I visited a firm that rents surgical equipment to dental clinics. It wants a robot that drills the bone for dental implants by itself while the surgeon watches: an arm on a wheeled cart, holding an implant handpiece. Each unit moves to another clinic most weeks, by van. People who don't know it push it about, and it comes back knocked. They would take 100 a year.

What they need:
- The tool face reaches 800 mm from the arm's upright base axis and carries 5 kg, centred up to 100 mm beyond the face. Joints turn at up to 180°/s.
- The tool face follows ISO 9409-1-50-4-M6, for their own test tools.
- Drilling at up to 2,000 rpm, 0.5 N·m lasting and 0.8 N·m briefly, under saline, with 2.35 mm latch shanks (ISO 1797). The push, up to 20 N, must be measured.
- The drill returns to a point within 0.2 mm.
- Their camera trolley plugs into the cart. It follows four 7 mm reflective dots on the tool, at least 35 mm apart, with no two spacings within 4 mm of each other.
- If the mains fails or someone hits the stop, the drill must not sink in the mouth, and the arm must never fall. Staff need 20 minutes without mains to finish.
- Whatever enters the mouth comes off by hand for steam sterilising. The rest is wiped with disinfectant.
- Parked, it passes a door 900 mm wide and 2,000 mm high, is at most 1,000 mm long and weighs at most 150 kg.
- Parked, it withstands a 150 N push at 1.5 m height. It also stands with the loaded arm stretched to any side.
- The cart's top, 750 to 950 mm high, holds a keyboard and a foot control, and bears a 200 N lean.
- 230 V through a C14 inlet, about 400 W in typical use, IEC 60601-1, rooms of 15 to 30 °C.
- Their workshop swaps a failed joint with hand tools.

## Design

**What the arm has to hold**

The worst case is the arm stretched level with 5 kg centred 100 mm beyond the tool face. I estimate 8.4 kg for the upper arm, 2.3 kg for the forearm and 2.6 kg for the wrist. The shoulder then holds (8.4 × 0.21 + 2.3 × 0.65 + 2.6 × 0.85 + 5 × 1.02) × 9.81 = 104 N·m.

Drilling loads the wrist instead. The drill's line passes up to 0.39 m from the first wrist axis, so 20 N gives 7.8 N·m. With the weight of tool and wrist it is about 11 N·m.

**Six joints in two sizes**

Links of 425 and 392 mm bring the tool face 906 mm out with the tool in line. The shoulder axis lies 889 mm above the floor, near a reclined patient's mouth.

One joint size throughout would mean fewer different pieces. But a large module weighs about 2.5 kg more than a small one, and three of them at the wrist add 2.5 × 9.81 × (0.82 + 0.82 + 0.91) = 62.5 N·m. The shoulder would need 166 N·m against a peak of 150. So base, shoulder and elbow use a 117 mm barrel, and the wrist a 77 mm one.

A feed slide for the drill also loses. If it makes the tool 100 mm longer and weighs 0.5 kg, the wrist's 11 N·m grows past its 14. The six joints make the stroke together.

**Torque, axis by axis**

Each joint has a frameless motor, a hollow 101:1 strain wave gear and the gear's own crossed roller bearing. The large motor gives 1.55 × 101 × 0.75 = 117 N·m rated, and the drive allows 150. The small joints are held to 14 N·m by the gear's mean torque, with 28 peak.

- Base: it holds nothing on a level floor. With about 11 kg·m² stretched out, its own rotor included, 150 N·m speeds it up by 14 rad/s².
- Shoulder: 104 of 117 N·m.
- Elbow: about 45 of 117 N·m.
- Wrist 1: about 11 of 14 N·m, with 5 kg as well as when drilling.
- Wrist 2: at most 10 of 14 N·m.
- Wrist 3: little, because load and drilling push lie close to its axis.

The upper arm is a 6061 tube, 86 × 3 mm. Its plain section sees 104,000 / 15,700 = 7 MPa, so stiffness sets its size. A 75 mm tube of the same wall would bend 1.5 times as much.

At 180°/s the motors turn at 3,030 rpm. In the large ones that takes about 25 V of the 28 V that a 48 V bridge can give, so full speed comes only at part torque.

**Holding still without power**

A friction brake would have no play, but its coil and plates would have to share the 16 mm between motor and drive board with both encoders. I use a sprung pin that drops between the six arms of a star wheel on the motor shaft. Disc springs grip the wheel with 565 N. At a friction of 0.15 it slips at 565 × 0.15 × 26 mm = 2.2 N·m, twice the 104 / 101 = 1.03 N·m of the loaded shoulder. It therefore holds, yet gives way when caught at speed.

The price is play. The wheel is free over 37°, or 0.36° at the joint. If the pin first lands on an arm, the joint can move 60 / 101 = 0.6°, which is 12 mm at a drill 1.2 m away. Elbow and wrist can add as much again. So in the mouth the drives keep holding, fed by a 288 Wh battery. The pins are the last resort.

**Finding the same point again**

A 19-bit ring on each joint's output resolves 0.0007°, or 0.014 mm at 1.2 m. The ring sits on a tube fixed to the output, so it reads behind the gear. In the tool, pilots centre adapter, sensor, block and holder, and diamond pins only clock them, so each returns to its place after service.

**The tool**

Outward from the tool face come adapter, six-axis force sensor, block and holder. The contra-angle is held by one nut with flats for the fingers. The marker plate's dots lie 40.4 mm apart or more, and their spacings differ by at least 4.9 mm.

**A cart that stands**

With castors that swivel wholly under the 540 mm skirt, the wheels could touch down only 156 mm from the middle. Then 131 × 9.81 × 0.156 / 1.5 = 134 N tips the cart, which is too little. Four steel outriggers move that line to 227 mm, and it takes about 185 N. With the loaded arm stretched to the right, 76 N·m tips and the cart's 110 kg hold with 245 N·m. The 12 mm base plate serves as ballast.

The deck lies at 827 mm. ABS ribs carry it on the top plate; one that spans the plate's 250 mm window sees 200 × 250 / 4 / 1,976 = 6 MPa, of about 40 that ABS bears.

Air enters through the base plate, driven by a fan, passes all three shelves and leaves through 32 slots of 40 × 6 mm high in the back. I expect about 11 K of warming at 200 W, still to be tested.

**Making 300 joints of each size**

- Housings and elbow are sand cast in A356 and milled at their seats and open ends. Permanent dies aren't worth it at these numbers.
- Lids are moulded in PC-ABS, with draft and a 2.5 mm wall.
- Flanges, motor cans and tube ends are turned from 6061.
- Star wheels are cut by laser from spring steel.
- The cart's frame is welded from cut plate, flat bar, square tube, one bent channel and a turned seat for the arm.
- Shells and deck are vacuum formed ABS, so they need large radii and a wall that may thin; 4.5 mm sheet ends at 2.8 in the shells.
- The socket panel and the bezels are printed in nylon powder.

Gears, motors, bearings, encoder heads, force sensor, handpiece, pump, castors and the cased electronics are bought.

**Wires**

Two power wires and a bus pair run from board to board through the hollow joints. In the small joints the liner is 6.8 mm wide inside, and the three side by side take 6.3. Their plugs are slim enough to be threaded through one at a time. Only the leads of handpiece and force sensor hang outside, and they plug into keyed sockets under the deck's front edge. Like the saline hose, they can snag. Clips along the arm must hold all three close, with slack at the joints to be worked out.

Mains stays in the frame: inlet, isolation transformer, then the units.

**Building and swapping**

Each joint is built and run in on the bench. Joints and links then plug together, spigot into socket, with ten M4 or six M3 radial screws under a stretched rubber band. The whole arm is lowered through the deck on to its foot; the cart's electronics, the shells and the tool follow. To swap a joint, staff open the lids, unplug the wires and undo the screws at both of its ends. The base joint's screws come from below, so the shell must come off first.

**Check against the brief**

- Reach: met, 906 mm. Load: met with the pins, 104 of 117 N·m at the shoulder and about 11 of 14 at the wrist; to be summed again with the mass of the brakes that replace them. How warm the motors get in their closed housings is to be tested.
- 180°/s: to be tested under load.
- Tool face and drill shank: met, with four M6 on a 50 mm circle, a 31.5 mm recess and a chuck for 2.35 mm.
- Drill: speed and torque are each met alone, but missed together. 80 W gives 0.5 N·m only up to about 1,500 rpm. At 2,000 rpm, or 209 rad/s, motor and console must give 0.5 × 209 = 105 W at the drill and 167 W briefly; a thicker motor needs a wider holder.
- Push measured: met, 20 N at 0.25 m puts 5 N·m on a sensor made for 10. Saline: met with pump and spray pipe; bag and hose are sterile sets, added for each operation.
- 0.2 mm: to be tested.
- Dots: met. Camera socket: it is there, but plug, supply and signals must be agreed with the buyer.
- Drill must not sink: met in principle while the drives hold, after a stop as well as on the battery; missed if the 48 V or a drive fails, when it may sink up to 25 mm. Friction brakes without play must replace the pins; they need more than those 16 mm, so the joints' length and mass must be worked out again, and the drop before they grip tested. The model below has none of the changes asked for here yet, and must not be released without them. Arm must not fall: the pins hold it by the sum above, but the friction of 0.15 is to be tested. The brakes that replace them must hold the loaded arm too.
- 20 minutes: met by the sum. Fed by the mains alone, the drill's console and its pump would stop with them, and staff could only withdraw. So both run from the battery too: 400 W for 20 minutes takes 133 of its 288 Wh, before losses. Half that size would leave 11 Wh for losses and ageing; this one also has room for a stronger drill. A mains failure halts arm and drill. Once it is confirmed on the keyboard, the surgeon resumes on the battery with the pedal.
- Sterilising: met, nut and contra-angle come off by hand. Wiping: gaskets and slide rings are there, the sealing is to be tested.
- Door and length: met, about 780 wide with the tool sticking out, 1,840 high and 870 long.
- Mass: met as drawn, with about 131 of 150 kg: 72 of frame steel, 31 of units and castors, 20 of arm and tool, 8 of covers and controls. The new brakes and larger shells must fit into the rest; weigh the first.
- Push and stretched arm: met by the sums above.
- Van and knocks: not shown. The cart needs lashing points and a rest for the parked arm, and then a shock test.
- Deck: height met, 827 mm. Keyboard and foot control have their places on it but lie loose, so a strap must hold them on the move. 200 N: met on the ribs, to be tested on the sheet between them.
- 230 V and C14 inlet: met. 400 W is an estimate to be measured. IEC 60601-1 and a 30 °C room: to be tested.
- Joint swap: met with hand tools, but the arm must be calibrated afterwards.

Two more weak spots remain. Only software limits the joints' travel, so a fault could overtwist the wires; each joint needs a mechanical stop that still allows 360° either way. And the outriggers stand outside the skirt, where a foot reaches the castor locks but can also trip. The skirt must widen to cover them, which takes larger shells, and castors that one pedal in reach locks together: their own pedals would swivel out of reach under it.

design.py (build123d, millimetres) builds the pieces and their assembly, and ends with product, the parts list, where each made piece names the folder of its shop programs. Its other words: bodies: what moves as one, the first standing still; joins: how the copies of a body hold; joints: a tree, each at 0 in the pose drawn; stops: copies that meet at the end of a range; couples: gears, screws, belts and cables; springs: their two ends; cables: drawn only; order: each copy with the way it comes from, and how far; show: about six seconds of the product at work; carries: the load of its use; yearly: how many are made in a year; spec: the ratings, loads, sizes and flows of such a product; drives: what moves each axis; tools: tool points with their payload. Part 1 of 4:

FILE: design.py
"""Autonomous a six-axis arm with force sensor and implant handpiece, on its cart."""

import math
from dataclasses import dataclass

from build123d import *


# ---------------------------------------------------------------- axes
ARM_X, ARM_Y = 68, -178  # J1 on the cart
MOUNT_Z = 800  # underside of the foot above the floor
PARKED = 4  # J1 against the cart
SHOULDER_H, UPPER_ARM, FOREARM = 89.2, 425, 392.25
WRIST_SIDE, FLANGE_OUT = 109.15, 82.3  # J5 beside J1; tool flange beyond J5
RATIO = 101

# ---------------------------------------------------------------- fits and screws
PLAY, SPIGOT_PLAY = 0.04, 0.08  # pilots, and the couplings' spigots; off the shaft
BOND = 0.2  # bonded tube joints, on the diameter
PITCH = {2: 0.4, 2.5: 0.45, 3: 0.5, 4: 0.7, 5: 0.8, 6: 1, 8: 1.25, 12: 1.75}
CLEAR = {2.5: 2.9, 3: 3.4, 4: 4.5, 5: 5.5, 6: 6.6, 8: 9}
HEAD_D = {2.5: 4.5, 3: 5.5, 4: 7, 5: 8.5, 6: 10, 8: 13}  # ISO 4762
KEY = {2.5: 2, 3: 2.5, 4: 3, 5: 4, 6: 5, 8: 6}
COUNTERBORE = {3: 6.5, 4: 8, 5: 10, 6: 11}
SUNK_HEAD, SUNK_BY = 2.24, 0.25  # ISO 10642 head in diameters; how far it lies under a round face
FINE_PITCH, HUB_PITCH = 1, 0.5
DOWEL_D, DOWEL_L = 3, 8  # ISO 2338, half in each piece
DOWEL_PLAY, DOWEL_TRAVEL = 0.02, 1  # of a diamond pin, and of a dowel across its slot; along the slot
DIAMOND_RELIEF = 30  # angle of a diamond pin's four flats
FLATS_PLAY = 0.2  # off the rotor shaft, across its flats: the round seat centres the wave generator, and retaining compound fills both
EDGE_BREAK = 0.3  # on cut edges that a hand meets

# ---------------------------------------------------------------- common to both joint sizes
SEAM_SLANT = 23
GASKET_GAP, GASKET_T, GASKET_W = 2, 3, 3  # closed-cell foam, squeezed by a third
RING_STRETCH = 0.02  # of the flat rings
LID_WALL, LID_DRAFT, LID_BOSS_D, LID_SEAT, LID_POCKET = 2.5, 0.6, 10, 3.5, 1
LID_BEAD, LID_BEAD_H = 0.7, 2.5  # the band along its seam
MOUTH_Z, SLIDE_T = 2.2, 2  # the housing begins just over the slide ring
STOCK, CORE_ROUND = 1.5, 2  # left on the castings for machining; their inside corners
SLOT_W = 3.2  # for the alignment screw
POST_H, BOARD_T, UPPER_POST_H, POST_AF, POST_STUD = 16, 1.6, 8, 5.5, 6
STAR_LIFT, STAR_T, STAR_ARMS, STAR_CLEAR, SHAFT_OUT, RELIEF_W = 0.5, 2, 6, 0.5, 9, 1.1
PIN_D, PIN_COLLAR_D, PIN_COLLAR_H, PIN_BELOW, PIN_ABOVE, PIN_STROKE = 4, 8, 3, 7, 23, 3
SPRING_D, SPRING_WIRE, SPRING_FREE, SPRING_COILS = 5.4, 0.5, 16.5, 11  # 1.7 N with the pin down, 3.2 N with it lifted
SOLENOID_D, SOLENOID_H, SOLENOID_NOSE, SOLENOID_BORE = 15, 12, 7, PIN_D + 0.5
SOLENOID_PAD, PAD_CLEAR = 2.4, 1  # its pads on the board, and how far they keep from its can
BUS_PLUG, MOTOR_PLUG, PLUG_WIRE_H = (14, 12, 7), (9, 9, 6.5), 4  # length, width, height
BUS_TAIL = (4, 3, 3.4)  # each of the three plugs in a bus header, where it stands out; it passes liner and notch on its wire
BAY_PITCH = BUS_TAIL[1] + 0.2  # a bus header's bays, from -y to +y: 48 V, bus pair, return
BUS_PITCH, MOTOR_PITCH, POLE_HOLE, WIRE_IN_PLUG = 2.8, 3, 1.6, 3.5  # a wire reaches into its plug as far as the crimp
TERMINAL, TERMINAL_PITCH, TERMINAL_HOLE = (9, 15, 11.4), 5, 1.3  # the large motors' terminal block: length, width, height; its pins and their holes
TERMINAL_Y, TERMINAL_FRONT, TERMINAL_WIRE_H = -17.5, 4, 3.5  # its pins on the board, and behind its face; the height of its mouths
TERMINAL_MOUTH, TERMINAL_WELL = (2.6, 5), (3.6, 2)  # for a wire, and over a screw's head: width, depth
READ_HEAD, ANGLE_HEAD_AT, MOTOR_HEAD_AT = (5, 8, 3), 90, 45  # along the radius, across it, high; their places round the axis
MAGNET_GAP, OPTIC_GAP, MAGNET_T, DISC_T = 0.5, 1.5, 1.5, 1
HUB_T, HUB_LIP, HUB_CLEAR = 1, 0.6, 0.5  # the encoder hub: under the magnet ring, over the cable tube's end, from the board
HUB_PLAY, MAGNET_PLAY, BUSH_PLAY = 0.01, 0.02, 0.03  # off the tube's pilot, the hub's boss and the tube's track
HUB_SCREW, HUB_SCREW_L, HUB_SCREW_AT = 2, 2.5, 105  # at this angle the key passes over the housing's rim and beside the lead sleeve
CONE_HOLE, CONE_SEAT, CONE_DRAW = 1, 1.4, 0.05  # the seat of that screw's point lies a little low, so that it draws the hub down
PILOT_UNDER, LEAD_IN, BUSH_GAP = 0.4, 15, 0.5  # the pilot is thinner than the seal's lip is wide, and a cone leads on to the track
SEAL_W, SNAP_T, SNAP_GROOVE, WAVE_T = 3, 1.2, 1.3, 1
LINER_WALL, LINER_BELOW, SLEEVE_SLIT = 0.5, 2, 0.4
LOOP_H = 9.5  # a small motor's leads pass over their plug at this height


class JointSize:
    """One size of joint. Heights run along its axis from the output face to the lid; the branch points to +x."""

    def __init__(s, **sizes):
        vars(s).update(sizes)
        s.pitch = 360 / s.ways
        s.room_d = s.barrel_d - 2 * s.wall
        s.seam_z, s.top_z = s.branch_z + s.seam_rise, s.branch_z + s.lid_rise
        s.groove_d, s.socket_depth = s.branch_d - 2 * s.band_t, s.spigot_len + 0.5
        s.mouth_d = s.rim_d + 1
        s.ring_z = s.web_t + s.roller_w
        s.can_z = s.ring_z + s.ring_t
        s.front_z = s.gear_top + s.front_lift
        s.can_top = s.plate_z - s.plate_t
        s.rear_z = s.plate_z - 2.5 - s.ball_w
        s.star_z = s.plate_z + STAR_LIFT
        s.nut_z = s.star_z + STAR_T + s.friction_h
        s.thread_z = s.nut_z + RELIEF_W
        s.shaft_top = s.plate_z + SHAFT_OUT
        s.boss_z = s.rear_z - SNAP_GROOVE - 1.5
        s.liner_d = s.tube_d - 2 * s.tube_wall - BOND
        s.board_z = s.plate_z + POST_H
        s.magnet_z = s.board_z - READ_HEAD[2] - MAGNET_GAP - MAGNET_T
        s.disc_z = s.board_z - READ_HEAD[2] - OPTIC_GAP - DISC_T
        s.magnet_r, s.track_r = (s.magnet_d + s.magnet_bore) / 4, (s.disc_d + s.disc_bore) / 4
        s.hub_top = s.board_z - HUB_CLEAR
        s.tube_top, s.tube_pilot = s.hub_top - HUB_LIP, s.tube_d - PILOT_UNDER
        s.hub_screw_z = s.magnet_z + MAGNET_T + HUB_SCREW / 2 + 0.1
        s.bush_z = s.shaft_top - SEAL_W - BUSH_GAP - s.bush_l
        s.board_top = s.board_z + BOARD_T
        s.post_top = s.board_top + UPPER_POST_H
        s.notch_x = s.waist_d / 2 + 0.2 + s.notch_w / 2
        s.bend = 3 * s.bus_d + 0.3
        s.out_plug_x, s.in_plug_x = s.notch_x - s.bend - 1, -s.bend - 2
        s.phase_bend = 3.6 * s.phase_d + 0.3
        s.motor_plug, s.motor_pitch, s.motor_hole = (TERMINAL, TERMINAL_PITCH, TERMINAL_HOLE) if s.terminal else (MOTOR_PLUG, MOTOR_PITCH, POLE_HOLE)
        s.motor_plug_y = TERMINAL_Y - TERMINAL_FRONT if s.terminal else s.phase_bend + 1.5 - s.lead_r
        s.motor_pole_y = TERMINAL_Y if s.terminal else s.motor_plug_y + MOTOR_PLUG[0] - 2.5


LARGE = JointSize(  # J1 to J3, strain wave gear of size 25
    name="Large", barrel_d=117, branch_d=114, wall=4.5, blend=12, branch_z=64, branch_x=71.85, seam_rise=39, lid_rise=70, lid_round=5, ways=4,
    band_w=12, band_t=2, spigot_d=100, spigot_bore=86, spigot_len=11, collar_bore=94, screw=4, ring_count=10, ring_len=12, align_len=6,  # coupling
    rim_d=106, rim_t=4, hub_d=74, web_t=9, pilot_d=30, hub_screw=5, hub_count=12, hub_circle=60, hub_len=12, tube_d=16, tube_wall=1, tube_grip=0.03,  # output
    roller_w=14, race_d=78, gear_d=85, cup_d=64, spline_w=12, gear_top=52, bolt_circle=98, gear_quarters=(1, 2, 3), gear_len=20, ring_t=10,  # gear
    can_d=104, waist_d=90, foot_t=4, can_screw=3, can_circle=96, can_len=10, brim_t=8, notch_w=9, front_lift=3.5, plate_z=101, plate_t=8, rear_len=14,  # motor can
    stator_d=76, coil_d=72, gap_d=45, iron_z=66.5, iron_h=20, coil_h=4, rotor_bore=30, pin_r=32, lead_r=34, star_root=22, arm_w=6,  # motor and brake
    ball_bore=25, ball_d=37, ball_w=7, ball_ring=28.8, shaft_bore=18, nose_d=24, nose_flats=22, clip_d=22.9, clip_t=1.2, groove_w=1.3, snap_d=38.2, seal_d=22, bush_d=20, bush_l=12,  # shaft in two sealed 6805
    friction=(41.5, 25.5, 0.5), nested=5, friction_free=3.4, friction_h=2.7, friction_n=565,  # disc springs of the ball bearing series, on the flat of their curve: the star wheel slips at 2.2 Nm
    nut_d=52, disc_d=53, disc_bore=38, magnet_d=34, magnet_bore=22,  # encoders
    board_d=102, board_bore=15, post_circle=92, wire_d=2.2, bus_d=3, phase_d=2.2, sleeve_d=6, terminal=True,
)
SMALL = JointSize(  # J4 to J6, strain wave gear of size 14
    name="Small", barrel_d=77, branch_d=75, wall=3.5, blend=8, branch_z=45, branch_x=49.65, seam_rise=27, lid_rise=56, lid_round=6, ways=3,
    band_w=8.8, band_t=1.2, spigot_d=62, spigot_bore=51, spigot_len=8.5, collar_bore=57, screw=3, ring_count=6, ring_len=10, align_len=6,  # coupling
    rim_d=68, rim_t=3.5, hub_d=46, web_t=7, pilot_d=18, hub_screw=3, hub_count=6, hub_circle=36, hub_len=10, tube_d=10, tube_wall=1, tube_grip=0.02,  # output
    roller_w=10, race_d=48, gear_d=50, cup_d=36, spline_w=7, gear_top=35, bolt_circle=62, gear_quarters=(1, 3), gear_len=16, ring_t=7,  # gear
    can_d=68, waist_d=55, foot_t=3, can_screw=2.5, can_circle=60, can_len=8, brim_t=6, notch_w=7, front_lift=3.5, plate_z=67.5, plate_t=6.5, rear_len=12,  # motor can
    stator_d=50, coil_d=46.5, gap_d=30, iron_z=47, iron_h=8, coil_h=3.5, rotor_bore=21, pin_r=21.5, lead_r=22, star_root=16, arm_w=4,  # motor and brake
    ball_bore=17, ball_d=26, ball_w=5, ball_ring=19.9, shaft_bore=11, nose_d=16, nose_flats=14, clip_d=15.2, clip_t=1, groove_w=1.1, snap_d=27, seal_d=14, bush_d=13, bush_l=10,  # shaft in two sealed 6803
    friction=(29.7, 17.4, 0.4), nested=1, friction_free=1.1, friction_h=0.6, friction_n=83,  # one such spring: it slips at 0.22 Nm
    nut_d=33, disc_d=35, disc_bore=29, magnet_d=26, magnet_bore=14,  # encoders
    board_d=67, board_bore=8.5, post_circle=59, wire_d=1.8, bus_d=2.4, phase_d=1.3, sleeve_d=4, terminal=False,
)
TUBE_LIP = 1.5  # the cable tube stops on it
ROTOR_PLAY = 0.04  # the magnets' ring is bonded on, free of strain
PILOT_H = 2

# ---------------------------------------------------------------- links
FOOT_H = SHOULDER_H - LARGE.branch_z
FOOT_D, FOOT_T, FOOT_CIRCLE, FOOT_BOLT_HOLE, FOOT_PIN_D, FOOT_BORE = 149, 10, 132, 8.5, 8, 60
BASE_CIRCLE, BASE_SCREW_GRIP = (LARGE.spigot_d + LARGE.spigot_bore) / 2, 9.5
WRIST = SMALL.branch_x + SMALL.branch_z
FORE_SIDE = WRIST_SIDE - WRIST
UPPER_SPAN = UPPER_ARM - 2 * LARGE.branch_x
UPPER_TUBE_D, TUBE_WALL, UPPER_RIM, UPPER_LAP = 86, 3, 5, 25
UPPER_TUBE_L = UPPER_SPAN - 2 * UPPER_RIM
SLEEVE_END_D, SLEEVE_BELLY_D, SLEEVE_BELLY_Z, SLEEVE_BORE = 111, 117, 160, 106
SLEEVE_GAP = 0.8  # the sleeve is bonded at the shoulder, and grows toward the elbow as it warms
SLEEVE_L = UPPER_SPAN - SLIDE_T - SLEEVE_GAP
FACET = [(SLEEVE_L - 6, 56.5), (SLEEVE_L - 55, 54.6), (SLEEVE_L - 135, 59)]  # the shield under the elbow's lid: height, distance from the axis
FORE_TUBE_D, FORE_RIM, FORE_LAP = 75, 2, 22
ELBOW_X, ELBOW_Z, ELBOW_FULLNESS = LARGE.branch_x - FORE_SIDE, 63, 2.2  # its faces from the corner of the axes
ELBOW_WALLS = [10, 6, 4.5, 4.5, 4.5, 5, 7]  # along the bend
FORE_TUBE_L = FOREARM - SMALL.branch_x - FORE_RIM - ELBOW_Z

# ---------------------------------------------------------------- tool; heights run outward from the flange face, x is up
FLANGE_L = FLANGE_OUT - SMALL.branch_z
FACE_D, FACE_H, RECESS_D, FACE_CIRCLE, FACE_PIN_D, FACE_PIN_L = 63, 6.5, 31.5, 50, 6, 12  # ISO 9409-1-50-4-M6
IO_BOARD_D, IO_BOARD_Z, IO_CIRCLE, IO_SOCKET_Z, SLACK_BEND = 57, -20.6, 51, -15, 8.5
ADAPTER_D, ADAPTER_T, NECK_D, SENSOR_Z = 76, 8, 38, 38
SENSOR_D, SENSOR_H, SENSOR_PILOT, SENSOR_BACK_CIRCLE, SENSOR_FRONT_CIRCLE = 45, 16, 16, 28, 32
BLOCK_Z, BLOCK_H, BLOCK_AF, BLOCK_SEAT = SENSOR_Z + SENSOR_H, 28, 52, 4
LEAD_SLOT_W, LEAD_SLOT_DEPTH, LEAD_Z = 7, 20, 66
HOLDER_Z, HOLDER_X, HOLDER_END = BLOCK_Z + BLOCK_H, -10, 240
HOLDER_FLANGE_D, HOLDER_FLANGE_T, HOLDER_CIRCLE, HOLDER_ANGLES = 44, 6, 36, (0, 105, 255)
SENSOR_DOWEL, HOLDER_DOWEL = (0, 14), 75  # a place, and an angle on the holder's screw circle
BELL_D, BELL_END, HOLDER_D, HOLDER_THREAD, HOLDER_THREAD_L, HOLDER_PILOT = 30, 112, 26, 24, 13, 20
HANDPIECE_D, MOTOR_Z, COUPLING_Z, HOLDER_BORE = 20, 128, 200, 14
REAM_STOCK, REAM_SHORT = 0.5, 0.6  # the reamer stops short of the motor's shoulder
LUG_W, LUG_PLAY, LUG_Z, LUG_D = 4, 0.03, 234, 22.4  # the lug that clocks the contra-angle lies under the nut
NUT_D, NUT_L, NUT_LIP, NUT_BORE, NUT_AF, NUT_FLATS_L = 30, 16, 3, 17, 28, 10
SHOULDER_Z, BEND_Z, NECK_L, NECK_ANGLE = HOLDER_END + 1, 253, 46, 15
HEAD_SIZE, CHUCK_D = (9.5, 13), 5
HEAD_CAP, JOINT_W, JOINT_DEPTH = 1.8, 0.3, 0.2  # the seams of the head's push button and of the neck
SPRAY_D, SPRAY_PIPE = 1.4, [(-20, 0, 7.3), (-7, 0, 4), (-6, 0, 7.3)]  # from the head: along the neck, across it, along the drill
BUR_D, BUR_GROOVE, BUR_FLAT, BUR_OUT = 2.35, (1.35, 2.9, 3.8), (1.8, 2.7), 16  # latch shank to ISO 1797
COLLAR_Z, COLLAR_W, COLLAR_D, COLLAR_UP, COLLAR_DOWN = 153, 14, 33, 23, 27
KNOB_D, KNOB_H, KNOB_GAP = 26, 20, 3
DIMPLE_D, DIMPLE_DEPTH = 4, 0.4  # the knob's point centres in its cone
STALK_D, STALK_SEAT, STALK_BEND, STALK_TOP, STALK_REACH = 4, 7, 12, 44, 22
TARGET_D, TARGET_T = 36, 7
MARKER_T, MARKER_ROUND = 4, 3
MARKER_SCREWS, MARKER_DOWELS = [(60, -5), (77, 5)], [(60, 5), (77, -5)]
MARKER_OUTLINE = [(BLOCK_Z, -10), (92, -8), (114, 2), (130, 10), (174, 11), (176, 21), (134, 21), (132, 26), (160, 35), (184, 41), (180, 51), (154, 48), (114, 29), (90, 28), (70, 10), (BLOCK_Z, 10)]  # outward, down
MARKER_DOTS, DOT_D = [(67, -5), (102, 24), (152, 15), (178, 46)], 7  # for the camera they lie 40 or more apart, and any two spacings differ by 5

# ---------------------------------------------------------------- cart; offsets run outward from the rim
CART_W, CART_L, CORNER_X, CORNER_Y, CORNER_R = 430, 592, 68, 143, 140
PLATE_T, CASTOR_H, SEAT_H = 12, 128, 15
OUTRIGGER_W, OUTRIGGER_T, OUTRIGGER_FROM, OUTRIGGER_REACH = 70, 15, 40, 270  # from the centres of the rim's corners, at 45 degrees
RISER_W, RISER_T, RISER_FROM, RISER_L = 60, 20, 50, 100  # they bring the outriggers down under the skirt
BASE_Z, TOP_Z = CASTOR_H + OUTRIGGER_T + RISER_T, MOUNT_Z - SEAT_H
TRIM_T, TRIM_W, GROOVE, GROOVE_DEPTH = 10, 24, (-9, -4), 4.5
DECK_Z, DECK_TOP = TOP_Z + TRIM_T, 827
ON_DECK = DECK_TOP + 0.1  # over the grain of the sheet
DECK_WALL, DECK_ROOF, GLUE_LINE = 3, 3.3, 0.1  # 3.5 sheet, thinned by forming
DECK_EDGE, DECK_LEDGE_Z, DECK_ROUND, DECK_STEP, DECK_SLOPE = -2, 816, 14, -22, 42
DECK_HOLE_D, DECK_SEAL_D, DECK_SEAL_T = 124, 125.6, 8  # the seal is squeezed by a seventh
DECK_RIB_T, DECK_RIB_LIFT, DECK_RIB_L, DECK_RIB_Y = 8, 0.2, 280, (-60, 45, 130, 210)  # they carry the deck on the top plate
SHORT_RIB_L, SHORT_RIB_AT = 160, (-90, -160)
SHELL_WALL = 2.8  # 4.5 sheet, thinned by forming
SHELL_GAP, SEAM_TAPE_W, SEAM_TAPE_T = 1.5, 3, 2  # the tape in the gap is squeezed by a quarter
SHELL_ROWS = [(BASE_Z - PLATE_T, 55, 55), (BASE_Z + PLATE_T, 55, 55), (260, 50, 50), (340, 40, 35), (400, 31, 17), (460, 22, 0), (520, 14, -14), (595, 6, -23), (660, 0, -21), (725, -4, -13), (768, -5, -5), (789, -5, -5)]  # height, front, rear
BELLY_Z, BELLY_HALF_H, BELLY_REACH, BELLY_OUT, BELLY_EDGE = 645, 92, 365, 9, 30
BASE_OFFSET, TOP_OFFSET, RIB_T, RIB_INNER, RIB_SCREW_OFFSET, TRIM_SCREW_OFFSET = 48, -12, 10, 22, 36, -18
POST_SIZE, POST_WALL, POST_X, POST_Y = 40, 3, 150, 140
POST_L = TOP_Z - 2 * PLATE_T - BASE_Z
SHELF_T, SHELF_L, SHELF_Z, UNIT_SCREWS = 3, 320, (300, 470, 600), (180, 160)
SEAT_D, SEAT_BORE, TOP_BORE = 150, 104, 116
TOP_WINDOW, TOP_WINDOW_Y, TOP_LEAD_HOLE = (250, 190), 90, (-40, -215, 40)
WHEEL_D, WHEEL_W, TRAIL = 100, 32, 32
TRANSFORMER_Y, FAN_Y, FAN_HOLES, EARTH_AT = 30, -225, 105, (105, 195)
BATTERY, BATTERY_AT, BATTERY_SCREWS = (110, 200, 80), (-165, -10), (80, 140)
PANEL_W, PANEL_D, PANEL_Z, PANEL_APRON, PANEL_SOCKET_Z = 108, 30, (777, 816), 4, 797
PANEL_Y, PANEL_SOCKETS, PANEL_SCREWS, BEZEL_W = -CART_L / 2 - 1, (-30, 0, 30), (-15, 15), 6
PANEL_FRONT, PANEL_NUT_ROOM, PANEL_TOP_D, PANEL_ROUND, PANEL_GAP = 14, 20, 22.5, 4, 0.2  # glue fills its gap to the deck
SOCKET_D, SOCKET_FLATS, SOCKET_PLAY, PLUG_D, PLUG_BARB = 10, 9, 0.3, 7.5, 0.4
KEYING = {"Motor": 60, "Camera": 100, "Sensor": 140}  # between the two keys of each socket, so that no plug enters another's
STOP_AT, STOP_HOLE_D = (120, 90), 22.3
KEYBOARD, KEYBOARD_AT, KEYBOARD_TURN, KEYBOARD_TILT, KEY_PITCH = (450, 142, 10), (13, -108), 8, 42, 19
PEDAL, PEDAL_AT, PEDAL_TURN, PEDAL_BUTTON_X, PUMP_KEY_Y = (262, 135, 24), (-88, 114), 20, 100, -46
SWITCH_ALONG, SWITCH_Z, SWITCH_D, SWITCH_DEPTH = 0.79, 520, 20, 24  # in the left half: its place round the rim, its neck
SWITCH_LIFT, SWITCH_NUT_LIFT, SWITCH_LUG = 0.2, 0.45, 3  # how far the shell's curve holds flange and nut off; the lug that keeps it from turning

# ---------------------------------------------------------------- cart: the shell's seams, and the back
SHELL_LIFT = 5  # each half slides in so much lower, and rises into the trim ring's groove
SEAM_RIB_D, SEAM_RIB_Z, SEAM_RIB_GAP = 38, (BASE_Z + PLATE_T + SHELL_LIFT + 1, 765), 0.2
SEAM_PIN_D, SEAM_PIN_L, SEAM_PIN_Z, SEAM_PIN_EDGE, SEAM_PIN_PLAY = 8, 20, (280, 410, 540, 670), 13, 0.4
SPINE_W, SPINE_D, SPINE_T, SPINE_BEND, SPINE_Y, SPINE_GAP = 128, 35, 3, 3, 262, 0.5
INLET_Z, INLET_BODY, INLET_FLANGE, INLET_SCREWS, CUT_PLAY = 690, (47, 27, 32), (58, 50, 3), 40, 0.5  # high, wide, deep
PUMP_Z, PUMP_D, PUMP_FLATS, PUMP_DEPTH, PUMP_HEAD = 615, 22, 20, 45, (64, 64, 34)  # under the inlet, which no drip reaches
WINDOW, WINDOW_Z, WINDOW_ROUND = (94, 164), 652, 10  # half of it in each half of the shell
REAR_WALL, REAR_LAP, REAR_GAP, REAR_OPENING, REAR_SCREWS = 2.5, 8, 0.5, (68, 144), (77, 120)  # the window's bezel
VENT_AT, VENT_SLOT, VENT_PITCH, VENTS = (107, 718), (40, 6), (11, 46), (8, 2)  # the air's outlet in each half of the shell: x and z; too narrow for a finger

DOWN = (Align.CENTER, Align.CENTER, Align.MAX)
UP = (Align.CENTER, Align.CENTER, Align.MIN)


# ================================================================ features
@dataclass
class Holes:
    """Like holes. Each place is a plane at the mouth, with z out of the material."""

    name: str
    places: list
    d: float
    depth: float
    kind: str = "drill"  # or tap, ream
    blind: bool = False
    head: tuple = ()  # counterbore: diameter, depth
    sink: float = 0  # countersink: diameter
    pitch: float = 0

    def __post_init__(self):
        self.pitch = self.pitch or (PITCH[self.d] if self.kind == "tap" else 0)
        self.core = {"drill": self.d, "tap": round(self.d - self.pitch + 0.004, 1), "ream": round(self.d - 0.2, 1)}[self.kind]
        self.drilled = self.depth + {"drill": 0, "tap": 2 * self.pitch, "ream": 1}[self.kind]


def polar(r, angle):
    return r * math.cos(math.radians(angle)), r * math.sin(math.radians(angle))


def circle_of(d, count, first=0):
    return [polar(d / 2, first + 360 * k / count) for k in range(count)]


def on_face(points, z, way=1):
    return [Plane((x, y, z), x_dir=(1, 0, 0), z_dir=(0, 0, way)) for x, y in points]


def on_tangents(points, z, way=1):
    """On a face, with x square to the radius."""
    return [Plane((x, y, z), x_dir=(y, -x, 0), z_dir=(0, 0, way)) for x, y in points]


def around(d, z, count, first=0):
    return [Plane((x, y, z), x_dir=(0, 0, 1), z_dir=(x, y, 0)) for x, y in circle_of(d, count, first)]


def corners(w, l):
    return [(x * w / 2, y * l / 2) for x, y in ((1, 1), (-1, 1), (-1, -1), (1, -1))]


def contour(outside, inside):
    """The half section of a round piece. Both lists rise, in (diameter, height); a third number chamfers that corner."""
    rough, points = [(p[0] / 2, *p[1:]) for p in (*outside, *reversed(inside))], []
    for k, (r, z, *size) in enumerate(rough):
        for other in (rough[k - 1], rough[(k + 1) % len(rough)]) if size else ():
            f = size[0] / math.dist((r, z), other[:2])
            points.append((r + (other[0] - r) * f, z + (other[1] - z) * f))
        points += [] if size else [(r, z)]
    return points


def turn(points, mode=Mode.ADD):
    """Revolves a half section about z."""
    with BuildSketch(Plane.XZ, mode=Mode.PRIVATE) as half:
        Polygon(*points, align=None)
    revolve(half.sketch, axis=Axis.Z, mode=mode)


def ring(outer, inner, z0, z1, edge=0):
    c = (edge,) if edge else ()
    return contour([(outer, z0, *c), (outer, z1, *c)], [(inner, z0), (inner, z1)])


def drill(*groups):
    for h in groups:
        mouth = [(h.head[0] / 2, 0.3), (h.head[0] / 2, -h.head[1]), (h.d / 2, -h.head[1])] if h.head else [(h.d / 2, 0.3)]
        mouth = [(h.sink / 2 + 0.3, 0.3), (h.d / 2, (h.d - h.sink) / 2)] if h.sink else mouth
        step = [(h.core / 2, -h.depth), (h.core / 2, -h.drilled)] if h.kind != "drill" else []
        floor = [(h.d / 2, -h.depth), *step, (0, -h.drilled - 0.3 * h.core)] if h.blind else [(h.d / 2, -h.depth - 0.3), (0, -h.depth - 0.3)]
        with BuildPart(mode=Mode.PRIVATE) as cutter:
            turn([(0, 0.3), *mouth, *floor])
        with Locations(*h.places):
            add(cutter.part, mode=Mode.SUBTRACT)


def turned(points, *holes):
    """A round piece with its holes."""
    with BuildPart() as piece:
        turn(points)
        drill(*holes)
    return piece.part


def slot_toward(hole, pin):
    """The centres of the ends of a pin's slot, which points at the other pin's hole."""
    first, second = Vector(hole), Vector(pin)
    return [second + (second - first).normalized() * (k * DOWEL_TRAVEL / 2) for k in (-1, 1)]


def threads(*groups):
    return [{"male": False, "d": h.d, "pitch": h.pitch, "from": list(p.origin), "to": list(p.origin - p.z_dir * h.depth)} for h in groups if h.kind == "tap" for p in h.places]


def thread(male, d, pitch, z0, z1):
    return {"male": male, "d": d, "pitch": pitch, "from": [0, 0, z0], "to": [0, 0, z1]}


# ================================================================ standard parts
def screw(d, length, head, top, key):
    with BuildPart() as piece:
        turn([(0, -length), (0.38 * d, -length), (d / 2, 0.12 * d - length), *head, (0, top)])
        with BuildSketch(Plane.XY.offset(top)):
            RegularPolygon(key / 2, 6, major_radius=False)
        extrude(amount=-0.5 * d, mode=Mode.SUBTRACT)
    return piece.part


def cap_screw(d, length):
    r = HEAD_D[d] / 2
    return screw(d, length, [(d / 2, 0), (r, 0), (r, 0.9 * d), (0.9 * r, d)], d, KEY[d])


def sunk_screw(d, length):
    return screw(d, length, [(d / 2, (1 - SUNK_HEAD) * d / 2), (SUNK_HEAD * d / 2, 0)], 0, KEY[d] - 0.5)


def set_screw(d, length):
    return screw(d, length, [(d / 2, 0)], 0, d / 2)


def make_hub_screw():
    """Its point has 90 degrees."""
    r, length = HUB_SCREW / 2, HUB_SCREW_L
    with BuildPart() as piece:
        turn([(0, -length), (0.1, -length), (r, r - 0.1 - length), (r, 0), (0, 0)])
        with BuildSketch():
            RegularPolygon(0.45, 6, major_radius=False)
        extrude(amount=-r, mode=Mode.SUBTRACT)
    return piece.part


def make_tapping_screw():
    with BuildPart() as piece:
        turn([(0, -19), (0.35, -19), (1.75, -16.2), (1.75, 0), (3.3, 0), (3.3, 1.7), (2.25, 2.9), (0, 2.9)])
        with BuildSketch(Plane.XY.offset(2.9)):
            Rectangle(3.6, 0.8)
            Rectangle(0.8, 3.6)
        extrude(amount=-1.5, mode=Mode.SUBTRACT)
    return piece.part


def dowel(d, length):
    return turned(ring(d, 0, 0, length, d / 10))


def diamond_pin(d, length):
    """Its round shank is bonded in. Its head bears on two lands, toward +x and -x, and gives way along y."""
    head, land = d - DOWEL_PLAY, d / 3
    ridge = (land + math.sqrt(head**2 - land**2) * math.tan(math.radians(DIAMOND_RELIEF))) / 2
    tip = ridge / math.tan(math.radians(DIAMOND_RELIEF))
    with BuildPart() as piece:
        turn(ring(head, 0, 0, length, d / 10))
        with BuildSketch(Plane.XY.offset(length / 2)):
            Circle(d)
            Polygon((tip, 0), (0, ridge), (-tip, 0), (0, -ridge), align=None, mode=Mode.SUBTRACT)
        extrude(amount=length / 2, mode=Mode.SUBTRACT)
    return piece.part


def standoff(height):
    with BuildPart() as piece:
        with BuildSketch():
            RegularPolygon(POST_AF / 2, 6, major_radius=False)
        extrude(amount=height)
        Cylinder(1.5, POST_STUD, align=DOWN)
        with Locations((0, 0, height)):
            Hole(1.5, POST_STUD)
    return piece.part


# ================================================================ couplings: a spigot in a socket, a ring of radial screws under a rubber band
def socket_holes(s, at=Location()):
    """Through the wall of a socket whose face is z = 0 and whose floor lies below."""
    wall, z = (s.groove_d - s.spigot_d) / 2 + 0.3, -s.band_w / 2
    moved = lambda planes: [Plane(at * p.location) for p in planes]
    return [
        Holes("coupling screws", moved(around(s.groove_d, z, s.ring_count, 180 / s.ring_count)), CLEAR[s.screw], wall, sink=SUNK_HEAD * s.screw + 2 * SUNK_BY),
        Holes("alignment screw", moved(around(s.groove_d, z, 1)), 3, wall, "tap"),
    ]


def socket_cut(s):
    """The socket's bore with its lead-in, and the seat of the flat ring."""
    with BuildPart(mode=Mode.PRIVATE) as cut:
        turn([(0, -s.socket_depth), (s.spigot_d / 2, -s.socket_depth), (s.spigot_d / 2, -0.5), (s.spigot_d / 2 + 1, 0.5), (0, 0.5)])
        turn(ring(s.branch_d + 20, s.groove_d, -s.band_w, 0.5))
    return cut.part


def spigot_holes(s):
    return Holes("coupling screws", around(s.spigot_d, -s.band_w / 2, s.ring_count, 180 / s.ring_count), s.screw, (s.spigot_d - s.spigot_bore) / 2 + 0.3, "tap")


def slot_top(s):
    return 2 - s.band_w / 2


def alignment_slot(s):
    with Locations(((s.spigot_d + s.spigot_bore) / 4, 0, slot_top(s))):
        Box(s.spigot_d - s.spigot_bore, SLOT_W, s.spigot_len, align=DOWN, mode=Mode.SUBTRACT)


def spigot(s):
    return [(s.spigot_d - SPIGOT_PLAY, -s.spigot_len, 0.8), (s.spigot_d - SPIGOT_PLAY, 0)]


def flat_ring_bore(s):
    return math.floor(10 * s.groove_d * (1 - RING_STRETCH)) / 10


def flat_ring(s):
    """Its bore is drawn unstretched, into the seat that it grips."""
    return turned(ring(s.branch_d, flat_ring_bore(s), 0.1 - s.band_w, -0.1))


def slide_ring(s):
    return turned(ring(s.branch_d, s.rim_d + 0.3, 0, SLIDE_T))


# ================================================================ joint: housing and lid
def branch_face(s):
    return Location(Plane((s.branch_x, 0, s.branch_z), x_dir=(0, 0, 1), z_dir=(1, 0, 0)))


def seam(s, lift=0):
    return Plane((0, 0, s.seam_z), x_dir=(math.cos(math.radians(SEAM_SLANT)), 0, math.sin(math.radians(SEAM_SLANT))), z_dir=(-math.sin(math.radians(SEAM_SLANT)), 0, math.cos(math.radians(SEAM_SLANT)))).offset(lift)


def tee(s):
    """Barrel and branch, blended, and longer than the housing at all three ends."""
    with BuildPart(mode=Mode.PRIVATE) as body:
        with BuildSketch(Plane.XY.offset(-20)):
            Circle(s.barrel_d / 2)
        extrude(amount=s.top_z + 40)
        with BuildSketch(Plane((0, 0, s.branch_z), x_dir=(0, 0, 1), z_dir=(1, 0, 0))):
            Circle(s.branch_d / 2)
        extrude(amount=s.branch_x + 20)
        fillet([e for e in body.edges() if e.geom_type not in (GeomType.LINE, GeomType.CIRCLE)], s.blend)
    return body.part


def cored_room(s, reach=20):
    """The motor's room and the cable way to the branch, as they are cast"""
    floor, collar = s.can_z + STOCK, s.branch_x - s.socket_depth - 3
    with BuildPart(mode=Mode.PRIVATE) as room:
        with BuildSketch(Plane((0, 0, s.branch_z), x_dir=(0, 0, 1), z_dir=(1, 0, 0))):
            Circle(s.branch_d / 2 - s.wall)
        extrude(amount=collar)
        with BuildSketch(Plane((0, 0, s.branch_z), x_dir=(0, 0, 1), z_dir=(1, 0, 0))):
            Circle(s.collar_bore / 2)
        extrude(amount=s.branch_x + reach)
        with BuildSketch():
            Circle(s.room_d / 2)
        extrude(amount=s.top_z + reach)
        split(bisect_by=Plane.XY.offset(floor))
        fillet(room.edges().group_by(Axis.Z)[0], CORE_ROUND)
    return room.part


def gear_circle(s):
    return [p for q in s.gear_quarters for p in circle_of(s.bolt_circle, s.ways, q * s.pitch / 4)]


def can_circle(s):
    return circle_of(s.can_circle, s.ways)


def housing_holes(s):
    in_ring = lambda name, circle, d: Holes(name, on_face(circle, s.ring_z, -1), d, s.ring_t, "tap")
    return [in_ring("gear screws", gear_circle(s), s.screw), in_ring("can screws", can_circle(s), s.can_screw), *socket_holes(s, branch_face(s))]


def housing(s):
    with BuildPart() as piece:
        add(tee(s))
        split(bisect_by=Plane.XY.offset(MOUTH_Z))
        split(bisect_by=seam(s), keep=Keep.BOTTOM)
        split(bisect_by=Plane(branch_face(s)), keep=Keep.BOTTOM)
        add(cored_room(s), mode=Mode.SUBTRACT)
        # room for the output bearing, pilot of the gear, seat of the motor can
        mouth, pilot = s.mouth_d / 2, s.gear_d / 2
        turn([(0, 0), (mouth + 0.5, 0), (mouth + 0.5, MOUTH_Z), (mouth, MOUTH_Z + 0.5), (mouth, s.ring_z), (pilot + 0.5, s.ring_z), (pilot, s.ring_z + 0.5), (pilot, s.can_z), (s.can_d / 2 + 0.5, s.can_z), (s.can_d / 2 + 0.5, s.can_z + STOCK + 1), (0, s.can_z + STOCK + 1)], Mode.SUBTRACT)
        add(branch_face(s) * socket_cut(s), mode=Mode.SUBTRACT)
        drill(*housing_holes(s))
    return piece.part


def post_circle(s):
    return circle_of(s.post_circle, s.ways, s.pitch / 2)


def lid_cup(s, inset):
    low = s.seam_z - s.barrel_d / 2 * math.tan(math.radians(SEAM_SLANT)) - 1
    with BuildPart(mode=Mode.PRIVATE) as cup:
        with BuildSketch(Plane.XY.offset(low)):
            Circle(s.barrel_d / 2 - inset)
        extrude(amount=s.top_z - inset - low, taper=LID_DRAFT)
        fillet(cup.edges().sort_by(Axis.Z)[-1], s.lid_round - inset)
    return cup.part


def at_posts(s, z, width):
    """A round-ended slot from each standoff out to the rim."""
    with BuildSketch(Plane.XY.offset(z), mode=Mode.PRIVATE) as slots:
        with PolarLocations(s.post_circle / 2 + 10, s.ways, s.pitch / 2):
            SlotCenterToCenter(20, width)
    return slots.sketch


def lid_outside(s):
    with BuildPart(mode=Mode.PRIVATE) as outside:
        add(lid_cup(s, -LID_BEAD))
        split(bisect_by=seam(s, GASKET_GAP + LID_BEAD_H), keep=Keep.BOTTOM)
        add(lid_cup(s, 0))
        extrude(at_posts(s, s.post_top + LID_SEAT, COUNTERBORE[3]), amount=20, taper=-2 * LID_DRAFT, mode=Mode.SUBTRACT)  # notches for the screw heads
    return outside.part


def lid(s):
    with BuildPart(mode=Mode.PRIVATE) as room:
        add(lid_cup(s, LID_WALL))
        extrude(at_posts(s, s.post_top - LID_POCKET, LID_BOSS_D), amount=20, taper=-2 * LID_DRAFT, mode=Mode.SUBTRACT)  # screw bosses
    with BuildPart() as piece:
        add(lid_outside(s))
        add(room.part, mode=Mode.SUBTRACT)
        split(bisect_by=seam(s, GASKET_GAP))
        drill(Holes("lid screws", on_face(post_circle(s), s.post_top - LID_POCKET, -1), CLEAR[3], LID_POCKET + LID_SEAT, head=(7, LID_POCKET)))
    return piece.part


def gasket_ovals(s):
    return [(r / math.cos(math.radians(SEAM_SLANT)), r) for r in (s.barrel_d / 2, s.barrel_d / 2 - GASKET_W)]


def lid_gasket(s):
    outer, inner = gasket_ovals(s)
    with BuildPart() as piece:
        with BuildSketch():
            Ellipse(*outer)
            Ellipse(*inner, mode=Mode.SUBTRACT)
        extrude(amount=GASKET_T)
    return piece.part


# ================================================================ joint: output side
def output_section(s):
    outside = [*spigot(s), (s.rim_d, 0, 0.3), (s.rim_d, s.rim_t, 0.5), (s.hub_d, s.rim_t), (s.hub_d, s.web_t, 0.5), (s.pilot_d - PLAY, s.web_t), (s.pilot_d - PLAY, s.web_t + PILOT_H, 0.5)]
    lip, seat = s.tube_d - 2 * s.tube_wall, s.tube_d
    return contour(outside, [(s.spigot_bore, -s.spigot_len, 0.5), (s.spigot_bore, 0), (lip, 0, 0.8), (lip, TUBE_LIP), (seat, TUBE_LIP), (seat, s.web_t + PILOT_H, 0.4)])


def hub_circle(s):
    return circle_of(s.hub_circle, s.hub_count, 180 / s.hub_count)


def hub_holes(s):
    return Holes("screws to the output bearing", on_face(hub_circle(s), 0, -1), CLEAR[s.hub_screw], s.web_t, head=(COUNTERBORE[s.hub_screw], s.hub_screw + 0.5))


def output_flange(s):
    with BuildPart() as piece:
        turn(output_section(s))
        alignment_slot(s)
        drill(hub_holes(s), spigot_holes(s))
    return piece.part


def base_circle():
    return circle_of(BASE_CIRCLE, LARGE.ring_count, 180 / LARGE.ring_count)


def base_flange_holes():
    return [hub_holes(LARGE), Holes("screws from the foot", on_face(base_circle(), -LARGE.spigot_len, -1), 4, 8, "tap", blind=True)]


def make_base_flange():
    """J1's output flange: the deck surrounds it, so its screws come from below."""
    with BuildPart() as piece:
        turn(output_section(LARGE))
        alignment_slot(LARGE)
        drill(*base_flange_holes())
    return piece.part


def tube_lands(s):
    """The cable tube's ground diameters, each with its ends: press seat, track of bush and seal, pilot of the encoder hub."""
    track, pilot, step = s.tube_d - BUSH_PLAY, s.tube_pilot - HUB_PLAY, s.web_t + PILOT_H + 1
    cone = (track - pilot) / 2 / math.tan(math.radians(LEAD_IN))
    return [(s.tube_d + s.tube_grip, TUBE_LIP, step), (track, step + 0.5, s.shaft_top), (pilot, s.shaft_top + cone, s.tube_top)]


def tube_section(s, stock=0):
    """Pressed into the output flange, it runs in the rotor shaft's bush and seal. Its end face is the encoder hub's stop."""
    first, *outside, last = [(d + stock, z) for d, *ends in tube_lands(s) for z in ends]
    bore = s.tube_d - 2 * s.tube_wall
    return contour([(*first, 0.3), *outside, (*last, 0.25 + stock / 2)], [(bore, TUBE_LIP), (bore, s.tube_top, 0.15)])


def cone_seat(s):
    return Holes("seat of the hub's screw", around(s.tube_pilot - HUB_PLAY, s.hub_screw_z - CONE_DRAW, 1, HUB_SCREW_AT), CONE_HOLE, s.tube_wall, sink=CONE_SEAT)


def cable_tube(s):
    return turned(tube_section(s), cone_seat(s))


def cable_liner(s):
    """Keeps the wires, which twist with the joint, off the metal."""
    return turned(ring(s.liner_d, s.liner_d - 2 * LINER_WALL, -LINER_BELOW, s.board_z))


def encoder_hub_section(s):
    low, boss, lip = s.magnet_z - HUB_T, s.magnet_bore - MAGNET_PLAY, s.tube_d - 2 * s.tube_wall
    outside = [(s.magnet_d, low, 0.2), (s.magnet_d, s.magnet_z), (boss, s.magnet_z), (boss, s.hub_top, 0.3)]
    return contour(outside, [(s.tube_pilot, low, 0.3), (s.tube_pilot, s.tube_top), (lip, s.tube_top), (lip, s.hub_top)])


def hub_thread(s):
    return Holes("set screw", around(s.magnet_bore - MAGNET_PLAY, s.hub_screw_z, 1, HUB_SCREW_AT), HUB_SCREW, (s.magnet_bore - s.tube_pilot) / 2, "tap")

def encoder_hub(s):
    """Carries the magnet ring. The tube's pilot centres it, its lip sets the read head's gap, and the screw's point clocks it, so that it comes back to the same place."""
    return turned(encoder_hub_section(s), hub_thread(s))


def magnet_ring(s):
    return turned(ring(s.magnet_d, s.magnet_bore, s.magnet_z, s.magnet_z + MAGNET_T))


# ================================================================ joint: bought gear unit
def roller_outer(s):
    """Outer ring of the crossed roller bearing, with the case that carries the circular spline."""
    race, mid, v, top = s.race_d + 0.6, s.web_t + s.roller_w / 2, s.roller_w / 4, s.gear_top - s.spline_w
    outside = [(s.rim_d, s.web_t, 0.4), (s.rim_d, s.ring_z, 0.4), (s.gear_d - PLAY, s.ring_z), (s.gear_d - PLAY, top)]
    inside = [(race, s.web_t), (race, mid - v), (race + 2 * v, mid), (race, mid + v), (race, s.ring_z), (s.cup_d + 4, s.ring_z + 0.5), (s.cup_d + 4, top)]
    if race > s.gear_d - 4:
        inside[4:6] = [(race, s.ring_z - 1), (s.cup_d + 4, s.ring_z - 1)]
    return turned(contour(outside, inside), Holes("gear screws", on_face(gear_circle(s), s.web_t, -1), CLEAR[s.screw], s.roller_w))


def roller_threads(s):
    return Holes("flange screws", on_face(hub_circle(s), s.web_t, -1), s.hub_screw, s.roller_w - 1.5, "tap")


def roller_inner(s):
    """Inner ring, with the rollers drawn as a ridge."""
    mid, v, bore = s.web_t + s.roller_w / 2, s.roller_w / 4, s.tube_d + 2
    outside = [(s.race_d, s.web_t, 0.4), (s.race_d, mid - v), (s.race_d + 2 * v + 0.4, mid), (s.race_d, mid + v), (s.race_d, s.ring_z - 1.5), (0.62 * s.cup_d, s.ring_z - 1.5), (0.62 * s.cup_d, s.ring_z)]
    return turned(contour(outside, [(s.pilot_d, s.web_t, 0.4), (s.pilot_d, s.web_t + PILOT_H + 0.5), (bore, s.web_t + PILOT_H + 0.5), (bore, s.ring_z)]), roller_threads(s))


def flexspline(s):
    boss, z, top = 0.62 * s.cup_d, s.ring_z, s.gear_top - 0.5
    return turned(contour([(boss, z), (boss, z + 1.2), (s.cup_d, z + 1.2, 0.6), (s.cup_d, top)], [(s.tube_d + 2, z), (s.tube_d + 2, z + 4), (boss, z + 4), (boss, z + 1.9), (s.cup_d - 1.2, z + 1.9, 0.3), (s.cup_d - 1.2, top)]))


def circular_spline(s):
    return turned(contour([(s.gear_d - PLAY, s.gear_top - s.spline_w), (s.gear_d - PLAY, s.gear_top, 0.5)], [(s.cup_d + 0.2, s.gear_top - s.spline_w), (s.cup_d + 0.2, s.gear_top)]))


def wave_generator(s):
    with BuildPart() as piece:
        with BuildSketch(Plane.XY.offset(s.gear_top - s.spline_w + 0.5)):
            Circle(s.nose_d / 2)
            Rectangle(s.nose_flats, s.nose_d + 2, mode=Mode.INTERSECT)
        socket = extrude(amount=s.spline_w, mode=Mode.PRIVATE)
        turn(ring(s.cup_d - 1.4, 0, s.gear_top - s.spline_w + 0.5, s.gear_top - 0.5, 0.4))
        add(socket, mode=Mode.SUBTRACT)
    return piece.part


# ================================================================ joint: motor
def can_section(s):
    foot, brim, floor, lip = s.can_z + s.foot_t, s.can_top - s.brim_t, s.front_z - WAVE_T, s.ball_d - 4
    web = floor + s.ball_w
    outside = [(s.can_d, s.can_z, 0.5), (s.can_d, foot), (s.waist_d, foot), (s.waist_d, brim), (s.can_d, brim), (s.can_d, s.can_top, 0.5)]
    inside = [(s.gear_d, s.can_z, 0.5), (s.gear_d, s.gear_top + 1), (lip, s.gear_top + 1), (lip, floor), (s.ball_d, floor), (s.ball_d, web, 0.4), (s.coil_d + 1, web), (s.coil_d + 1, s.iron_z), (s.stator_d, s.iron_z), (s.stator_d, s.can_top, 0.5)]
    return contour(outside, inside)


def rear_circle(s):
    return circle_of(s.can_circle, s.ways, -s.pitch / 4)


def can_holes(s):
    return [Holes("can screws", on_face(can_circle(s), s.can_z, -1), CLEAR[s.can_screw], s.foot_t), Holes("rear flange screws", on_face(rear_circle(s), s.can_top), s.can_screw, s.brim_t, "tap")]


def notches(s, count, z, depth):
    """Open to the rim: the way of the cables, and of the driver to the can's screws."""
    with BuildSketch(Plane.XY.offset(z), mode=Mode.PRIVATE) as slots:
        with PolarLocations(s.notch_x + 5, count):
            SlotCenterToCenter(10, s.notch_w)
    extrude(slots.sketch, amount=-depth, mode=Mode.SUBTRACT)


def motor_can(s):
    with BuildPart() as piece:
        turn(can_section(s))
        notches(s, s.ways, s.can_top, s.brim_t + 0.5)
        drill(*can_holes(s))
    return piece.part


def stator(s):
    z0, z1, iron = s.iron_z, s.iron_z + s.iron_h, s.stator_d - PLAY
    outside = [(s.coil_d, z0 - s.coil_h, 1.5), (s.coil_d, z0), (iron, z0), (iron, z1), (s.coil_d, z1), (s.coil_d, z1 + s.coil_h, 1.5)]
    return turned(contour(outside, [(s.gap_d + 2, z0 - s.coil_h, 1), (s.gap_d + 2, z0), (s.gap_d, z0), (s.gap_d, z1), (s.gap_d + 2, z1), (s.gap_d + 2, z1 + s.coil_h, 1)]))


def rotor(s):
    return turned(ring(s.gap_d - 1, s.rotor_bore, s.iron_z - 1, s.iron_z + s.iron_h + 1, 0.4))


def flats_z(s):
    return s.gear_top - 0.5


def clip_z(s):
    return s.gear_top - s.spline_w + 0.5 - s.groove_w


def nose_z(s):
    return clip_z(s) - 1.7


def circlip(s):  # DIN 471
    with BuildPart() as piece:
        with BuildSketch(Plane.XY.offset(clip_z(s) + 0.05)):
            with Locations((0, -0.6)):
                Circle(s.clip_d / 2 + 2.2)
            with Locations((-2.6, s.clip_d / 2 + 1.8), (2.6, s.clip_d / 2 + 1.8)):
                Circle(2)
                Circle(0.85, mode=Mode.SUBTRACT)
            Circle(s.clip_d / 2, mode=Mode.SUBTRACT)
            Rectangle(1.4, s.clip_d, align=(Align.CENTER, Align.MIN), mode=Mode.SUBTRACT)
        extrude(amount=s.clip_t)
    return piece.part


def shaft_section(s, stock=0):
    """stock: left on the diameters that are ground."""
    nose, seat, step, magnet = s.nose_d - PLAY + stock, s.ball_bore + 0.01 + stock, s.ball_ring - 0.5, s.rotor_bore - ROTOR_PLAY + stock
    front, stop, hub = s.front_z + s.ball_w, s.iron_z - 1, s.iron_z + s.iron_h + 1.5
    outside = [(nose, nose_z(s), 0.5), (nose, clip_z(s)), (s.clip_d, clip_z(s)), (s.clip_d, clip_z(s) + s.groove_w), (nose, clip_z(s) + s.groove_w)]
    outside += [(nose, s.gear_top + 0.5), (seat, s.gear_top + 0.5, 0.3), (seat, front), (step, front), (step, front + 1), (s.rotor_bore + 3, front + 1), (s.rotor_bore + 3, stop)]
    outside += [(magnet, stop), (magnet, hub, 0.4), (step, hub), (step, s.rear_z), (seat, s.rear_z), (seat, s.nut_z, 0.2)]
    relief, floor = s.nose_d - 1.4 * HUB_PITCH, s.shaft_top - SEAL_W
    outside += [(relief, s.nut_z), (relief, s.thread_z), (s.nose_d, s.thread_z), (s.nose_d, s.shaft_top, 0.3)]
    return contour(outside, [(s.shaft_bore, nose_z(s), 0.3), (s.shaft_bore, s.bush_z), (s.bush_d, s.bush_z), (s.bush_d, floor, 0.2), (s.seal_d, floor), (s.seal_d, s.shaft_top, 0.3)])


def rotor_shaft(s):
    with BuildPart() as piece:
        turn(shaft_section(s))
        with PolarLocations((s.nose_flats - FLATS_PLAY) / 2, 2):  # the flats that drive the wave generator
            Box(5, s.nose_d, flats_z(s), align=(Align.MIN, Align.CENTER, Align.MIN), mode=Mode.SUBTRACT)
    return piece.part


def raceway(s, d):
    return [(d, 0.3 * s.ball_w), (d - 1, 0.45 * s.ball_w), (d - 1, 0.55 * s.ball_w), (d, 0.7 * s.ball_w)]


def ball_inner(s):
    return turned(contour([(s.ball_ring, 0), *raceway(s, s.ball_ring), (s.ball_ring, s.ball_w)], [(s.ball_bore, 0), (s.ball_bore, s.ball_w)]))


def ball_outer(s):
    return turned(contour([(s.ball_d, 0, 0.3), (s.ball_d, s.ball_w, 0.3)], [(s.ball_d - 3.5, 0), (s.ball_d - 3.5, 0.3), (s.ball_ring + 0.2, 0.3), *raceway(s, s.ball_ring + 0.2), (s.ball_ring + 0.2, s.ball_w - 0.3), (s.ball_d - 3.5, s.ball_w - 0.3), (s.ball_d - 3.5, s.ball_w)]))


def tube_bush(s):
    """Steadies the cable tube just under the magnet ring, and leads it into the seal."""
    top = s.bush_z + s.bush_l
    return turned(contour([(s.bush_d, s.bush_z, 0.3), (s.bush_d, top, 0.3)], [(s.tube_d, s.bush_z, 0.5), (s.tube_d, top, 0.3)]))


def tube_seal(s):
    """Keeps the gear's grease from the encoders. Its lip faces the gear, and is drawn unstretched, into the cable tube."""
    out, lip, low, top = s.seal_d / 2, s.tube_d / 2 - 0.1, s.shaft_top - SEAL_W, s.shaft_top
    return turned([(out - 0.7, low), (out, low), (out, top), (lip + 0.7, top), (lip, low + 1), (lip + 0.6, low + 0.7), (lip + 1.1, top - 0.8), (out - 0.7, top - 0.8)])


def preload_spring(s):
    """Under the front bearing, which floats."""
    return turned(ring(s.ball_d - 0.3, s.ball_d - 4.5, s.front_z - WAVE_T, s.front_z))


def snap_ring(s):
    """Under the rear bearing: with the flange's shoulder it takes the wave generator's thrust, both ways."""
    with BuildPart() as piece:
        turn(ring(s.snap_d, s.ball_d - 2.6, s.rear_z - SNAP_GROOVE, s.rear_z - SNAP_GROOVE + SNAP_T))
        with Locations((s.ball_d / 2, 0, s.rear_z)):
            Box(6, 5, SNAP_GROOVE + 1, align=DOWN, mode=Mode.SUBTRACT)
    return piece.part


def rear_section(s):
    pilot, boss, low, lip, floor, groove = s.stator_d - PLAY, s.gap_d + 0.5, s.can_top - 1.5, s.ball_d - 4, s.rear_z + s.ball_w, s.rear_z - SNAP_GROOVE
    outside = [(boss, s.boss_z, 0.3), (boss, low), (pilot, low, 0.4), (pilot, s.can_top), (s.can_d, s.can_top, 0.3), (s.can_d, s.plate_z, 0.5)]
    inside = [(s.ball_d, s.boss_z, 0.4), (s.ball_d, groove), (s.snap_d, groove), (s.snap_d, s.rear_z), (s.ball_d, s.rear_z), (s.ball_d, floor), (lip, floor), (lip, s.plate_z, 0.3)]
    return contour(outside, inside)


def rear_holes(s):
    deep = s.plate_t + 1.5
    return [
        Holes("screws to the can", on_face(rear_circle(s), s.plate_z), CLEAR[s.can_screw], s.plate_t),
        Holes("standoffs", on_face(post_circle(s), s.plate_z), 3, s.plate_t, "tap"),
        Holes("brake pin", on_face([(0, s.pin_r)], s.plate_z), PIN_D, deep, "ream"),
    ]


def lead_notch(s, width, z, depth):
    """Open to the rim: the motor's leads are laid in from the side, a small motor's with their plug on."""
    with BuildSketch(Plane.XY.offset(z), mode=Mode.PRIVATE) as slot:
        SlotCenterPoint((0, -s.can_d / 2), (0, -s.lead_r), width)
    extrude(slot.sketch, amount=-depth, mode=Mode.SUBTRACT)


def rear_flange(s):
    with BuildPart() as piece:
        turn(rear_section(s))
        notches(s, s.ways, s.plate_z, s.plate_t + 0.5)
        lead_notch(s, s.sleeve_d + 0.1, s.plate_z, s.plate_t + 2)
        drill(*rear_holes(s))
    return piece.part


def lead_sleeve(s):
    """A stiff tube from the winding into the board: it takes the motor's leads past the star wheel. Its slit springs open over them, and faces the rim."""
    with BuildPart() as piece:
        turn(ring(s.sleeve_d, s.sleeve_d - 2 * LINER_WALL, -s.plate_t - LINER_BELOW, POST_H + BOARD_T / 2))
        Box(SLEEVE_SLIT, s.sleeve_d, 4 * POST_H, align=(Align.CENTER, Align.MAX, Align.CENTER), mode=Mode.SUBTRACT)
    return piece.part


# ================================================================ joint: brake, encoders and board
def spacer_section(s):
    return ring(s.ball_ring - 0.4, s.ball_bore + 0.1, s.rear_z + s.ball_w, s.star_z, 0.2)


def star_wheel(s):
    """Gripped between spacer and disc spring: it holds twice the loaded arm, and slips when the pin catches it at speed."""
    tip = s.pin_r - PIN_D / 2 - STAR_CLEAR
    with BuildPart() as piece:
        with BuildSketch() as star:
            with PolarLocations(s.pin_r / 2, STAR_ARMS):
                Rectangle(s.pin_r, s.arm_w)
            Circle(tip, mode=Mode.INTERSECT)
            Circle(s.star_root)
            fillet([v for v in star.vertices() if abs(math.hypot(v.X, v.Y) - s.star_root) < 0.01 and abs(v.Y) > 1], 1)
            Circle(s.ball_bore / 2 + 0.1, mode=Mode.SUBTRACT)
        extrude(amount=STAR_T)
    return piece.part


def friction_spring(s):
    """As fitted: its inner edge bears on the star wheel, its outer edge on the hub nut."""
    (outer, inner, _), t, low = s.friction, s.nested * s.friction[2], s.star_z + STAR_T
    return turned([(inner / 2, low), (inner / 2 + 0.5, low), (outer / 2, s.nut_z - t), (outer / 2, s.nut_z), (outer / 2 - 0.5, s.nut_z), (inner / 2, low + t)])


def nut_section(s):
    """Seats on the shaft's shoulder. Its rim carries the code disc, and the encoder hub turns in its recess."""
    recess, pilot, top = s.disc_bore - 1.6, s.disc_bore - 0.06, s.disc_z + 0.8
    return contour([(s.nut_d, s.nut_z, 0.4), (s.nut_d, s.disc_z, 0.3), (pilot, s.disc_z), (pilot, top)], [(s.nose_d, s.nut_z), (s.nose_d, s.shaft_top), (recess, s.shaft_top), (recess, top)])


def nut_holes(s):
    return Holes("pin spanner", on_face(circle_of((s.nose_d + s.disc_bore) / 2 - 1, 2), s.shaft_top), 2.5, s.shaft_top - s.nut_z)


def hub_nut(s):
    return turned(nut_section(s), nut_holes(s))


def code_disc(s):
    return turned(ring(s.disc_d, s.disc_bore, s.disc_z, s.disc_z + DISC_T))


def make_read_head():
    """A sensor on its carrier, which is soldered under the drive board with x along the radius."""
    along, across, height = READ_HEAD
    with BuildPart() as piece:
        Box(along, across, height - 1, align=DOWN)
        Box(along - 0.5, along - 0.5, height, align=DOWN)
    return piece.part
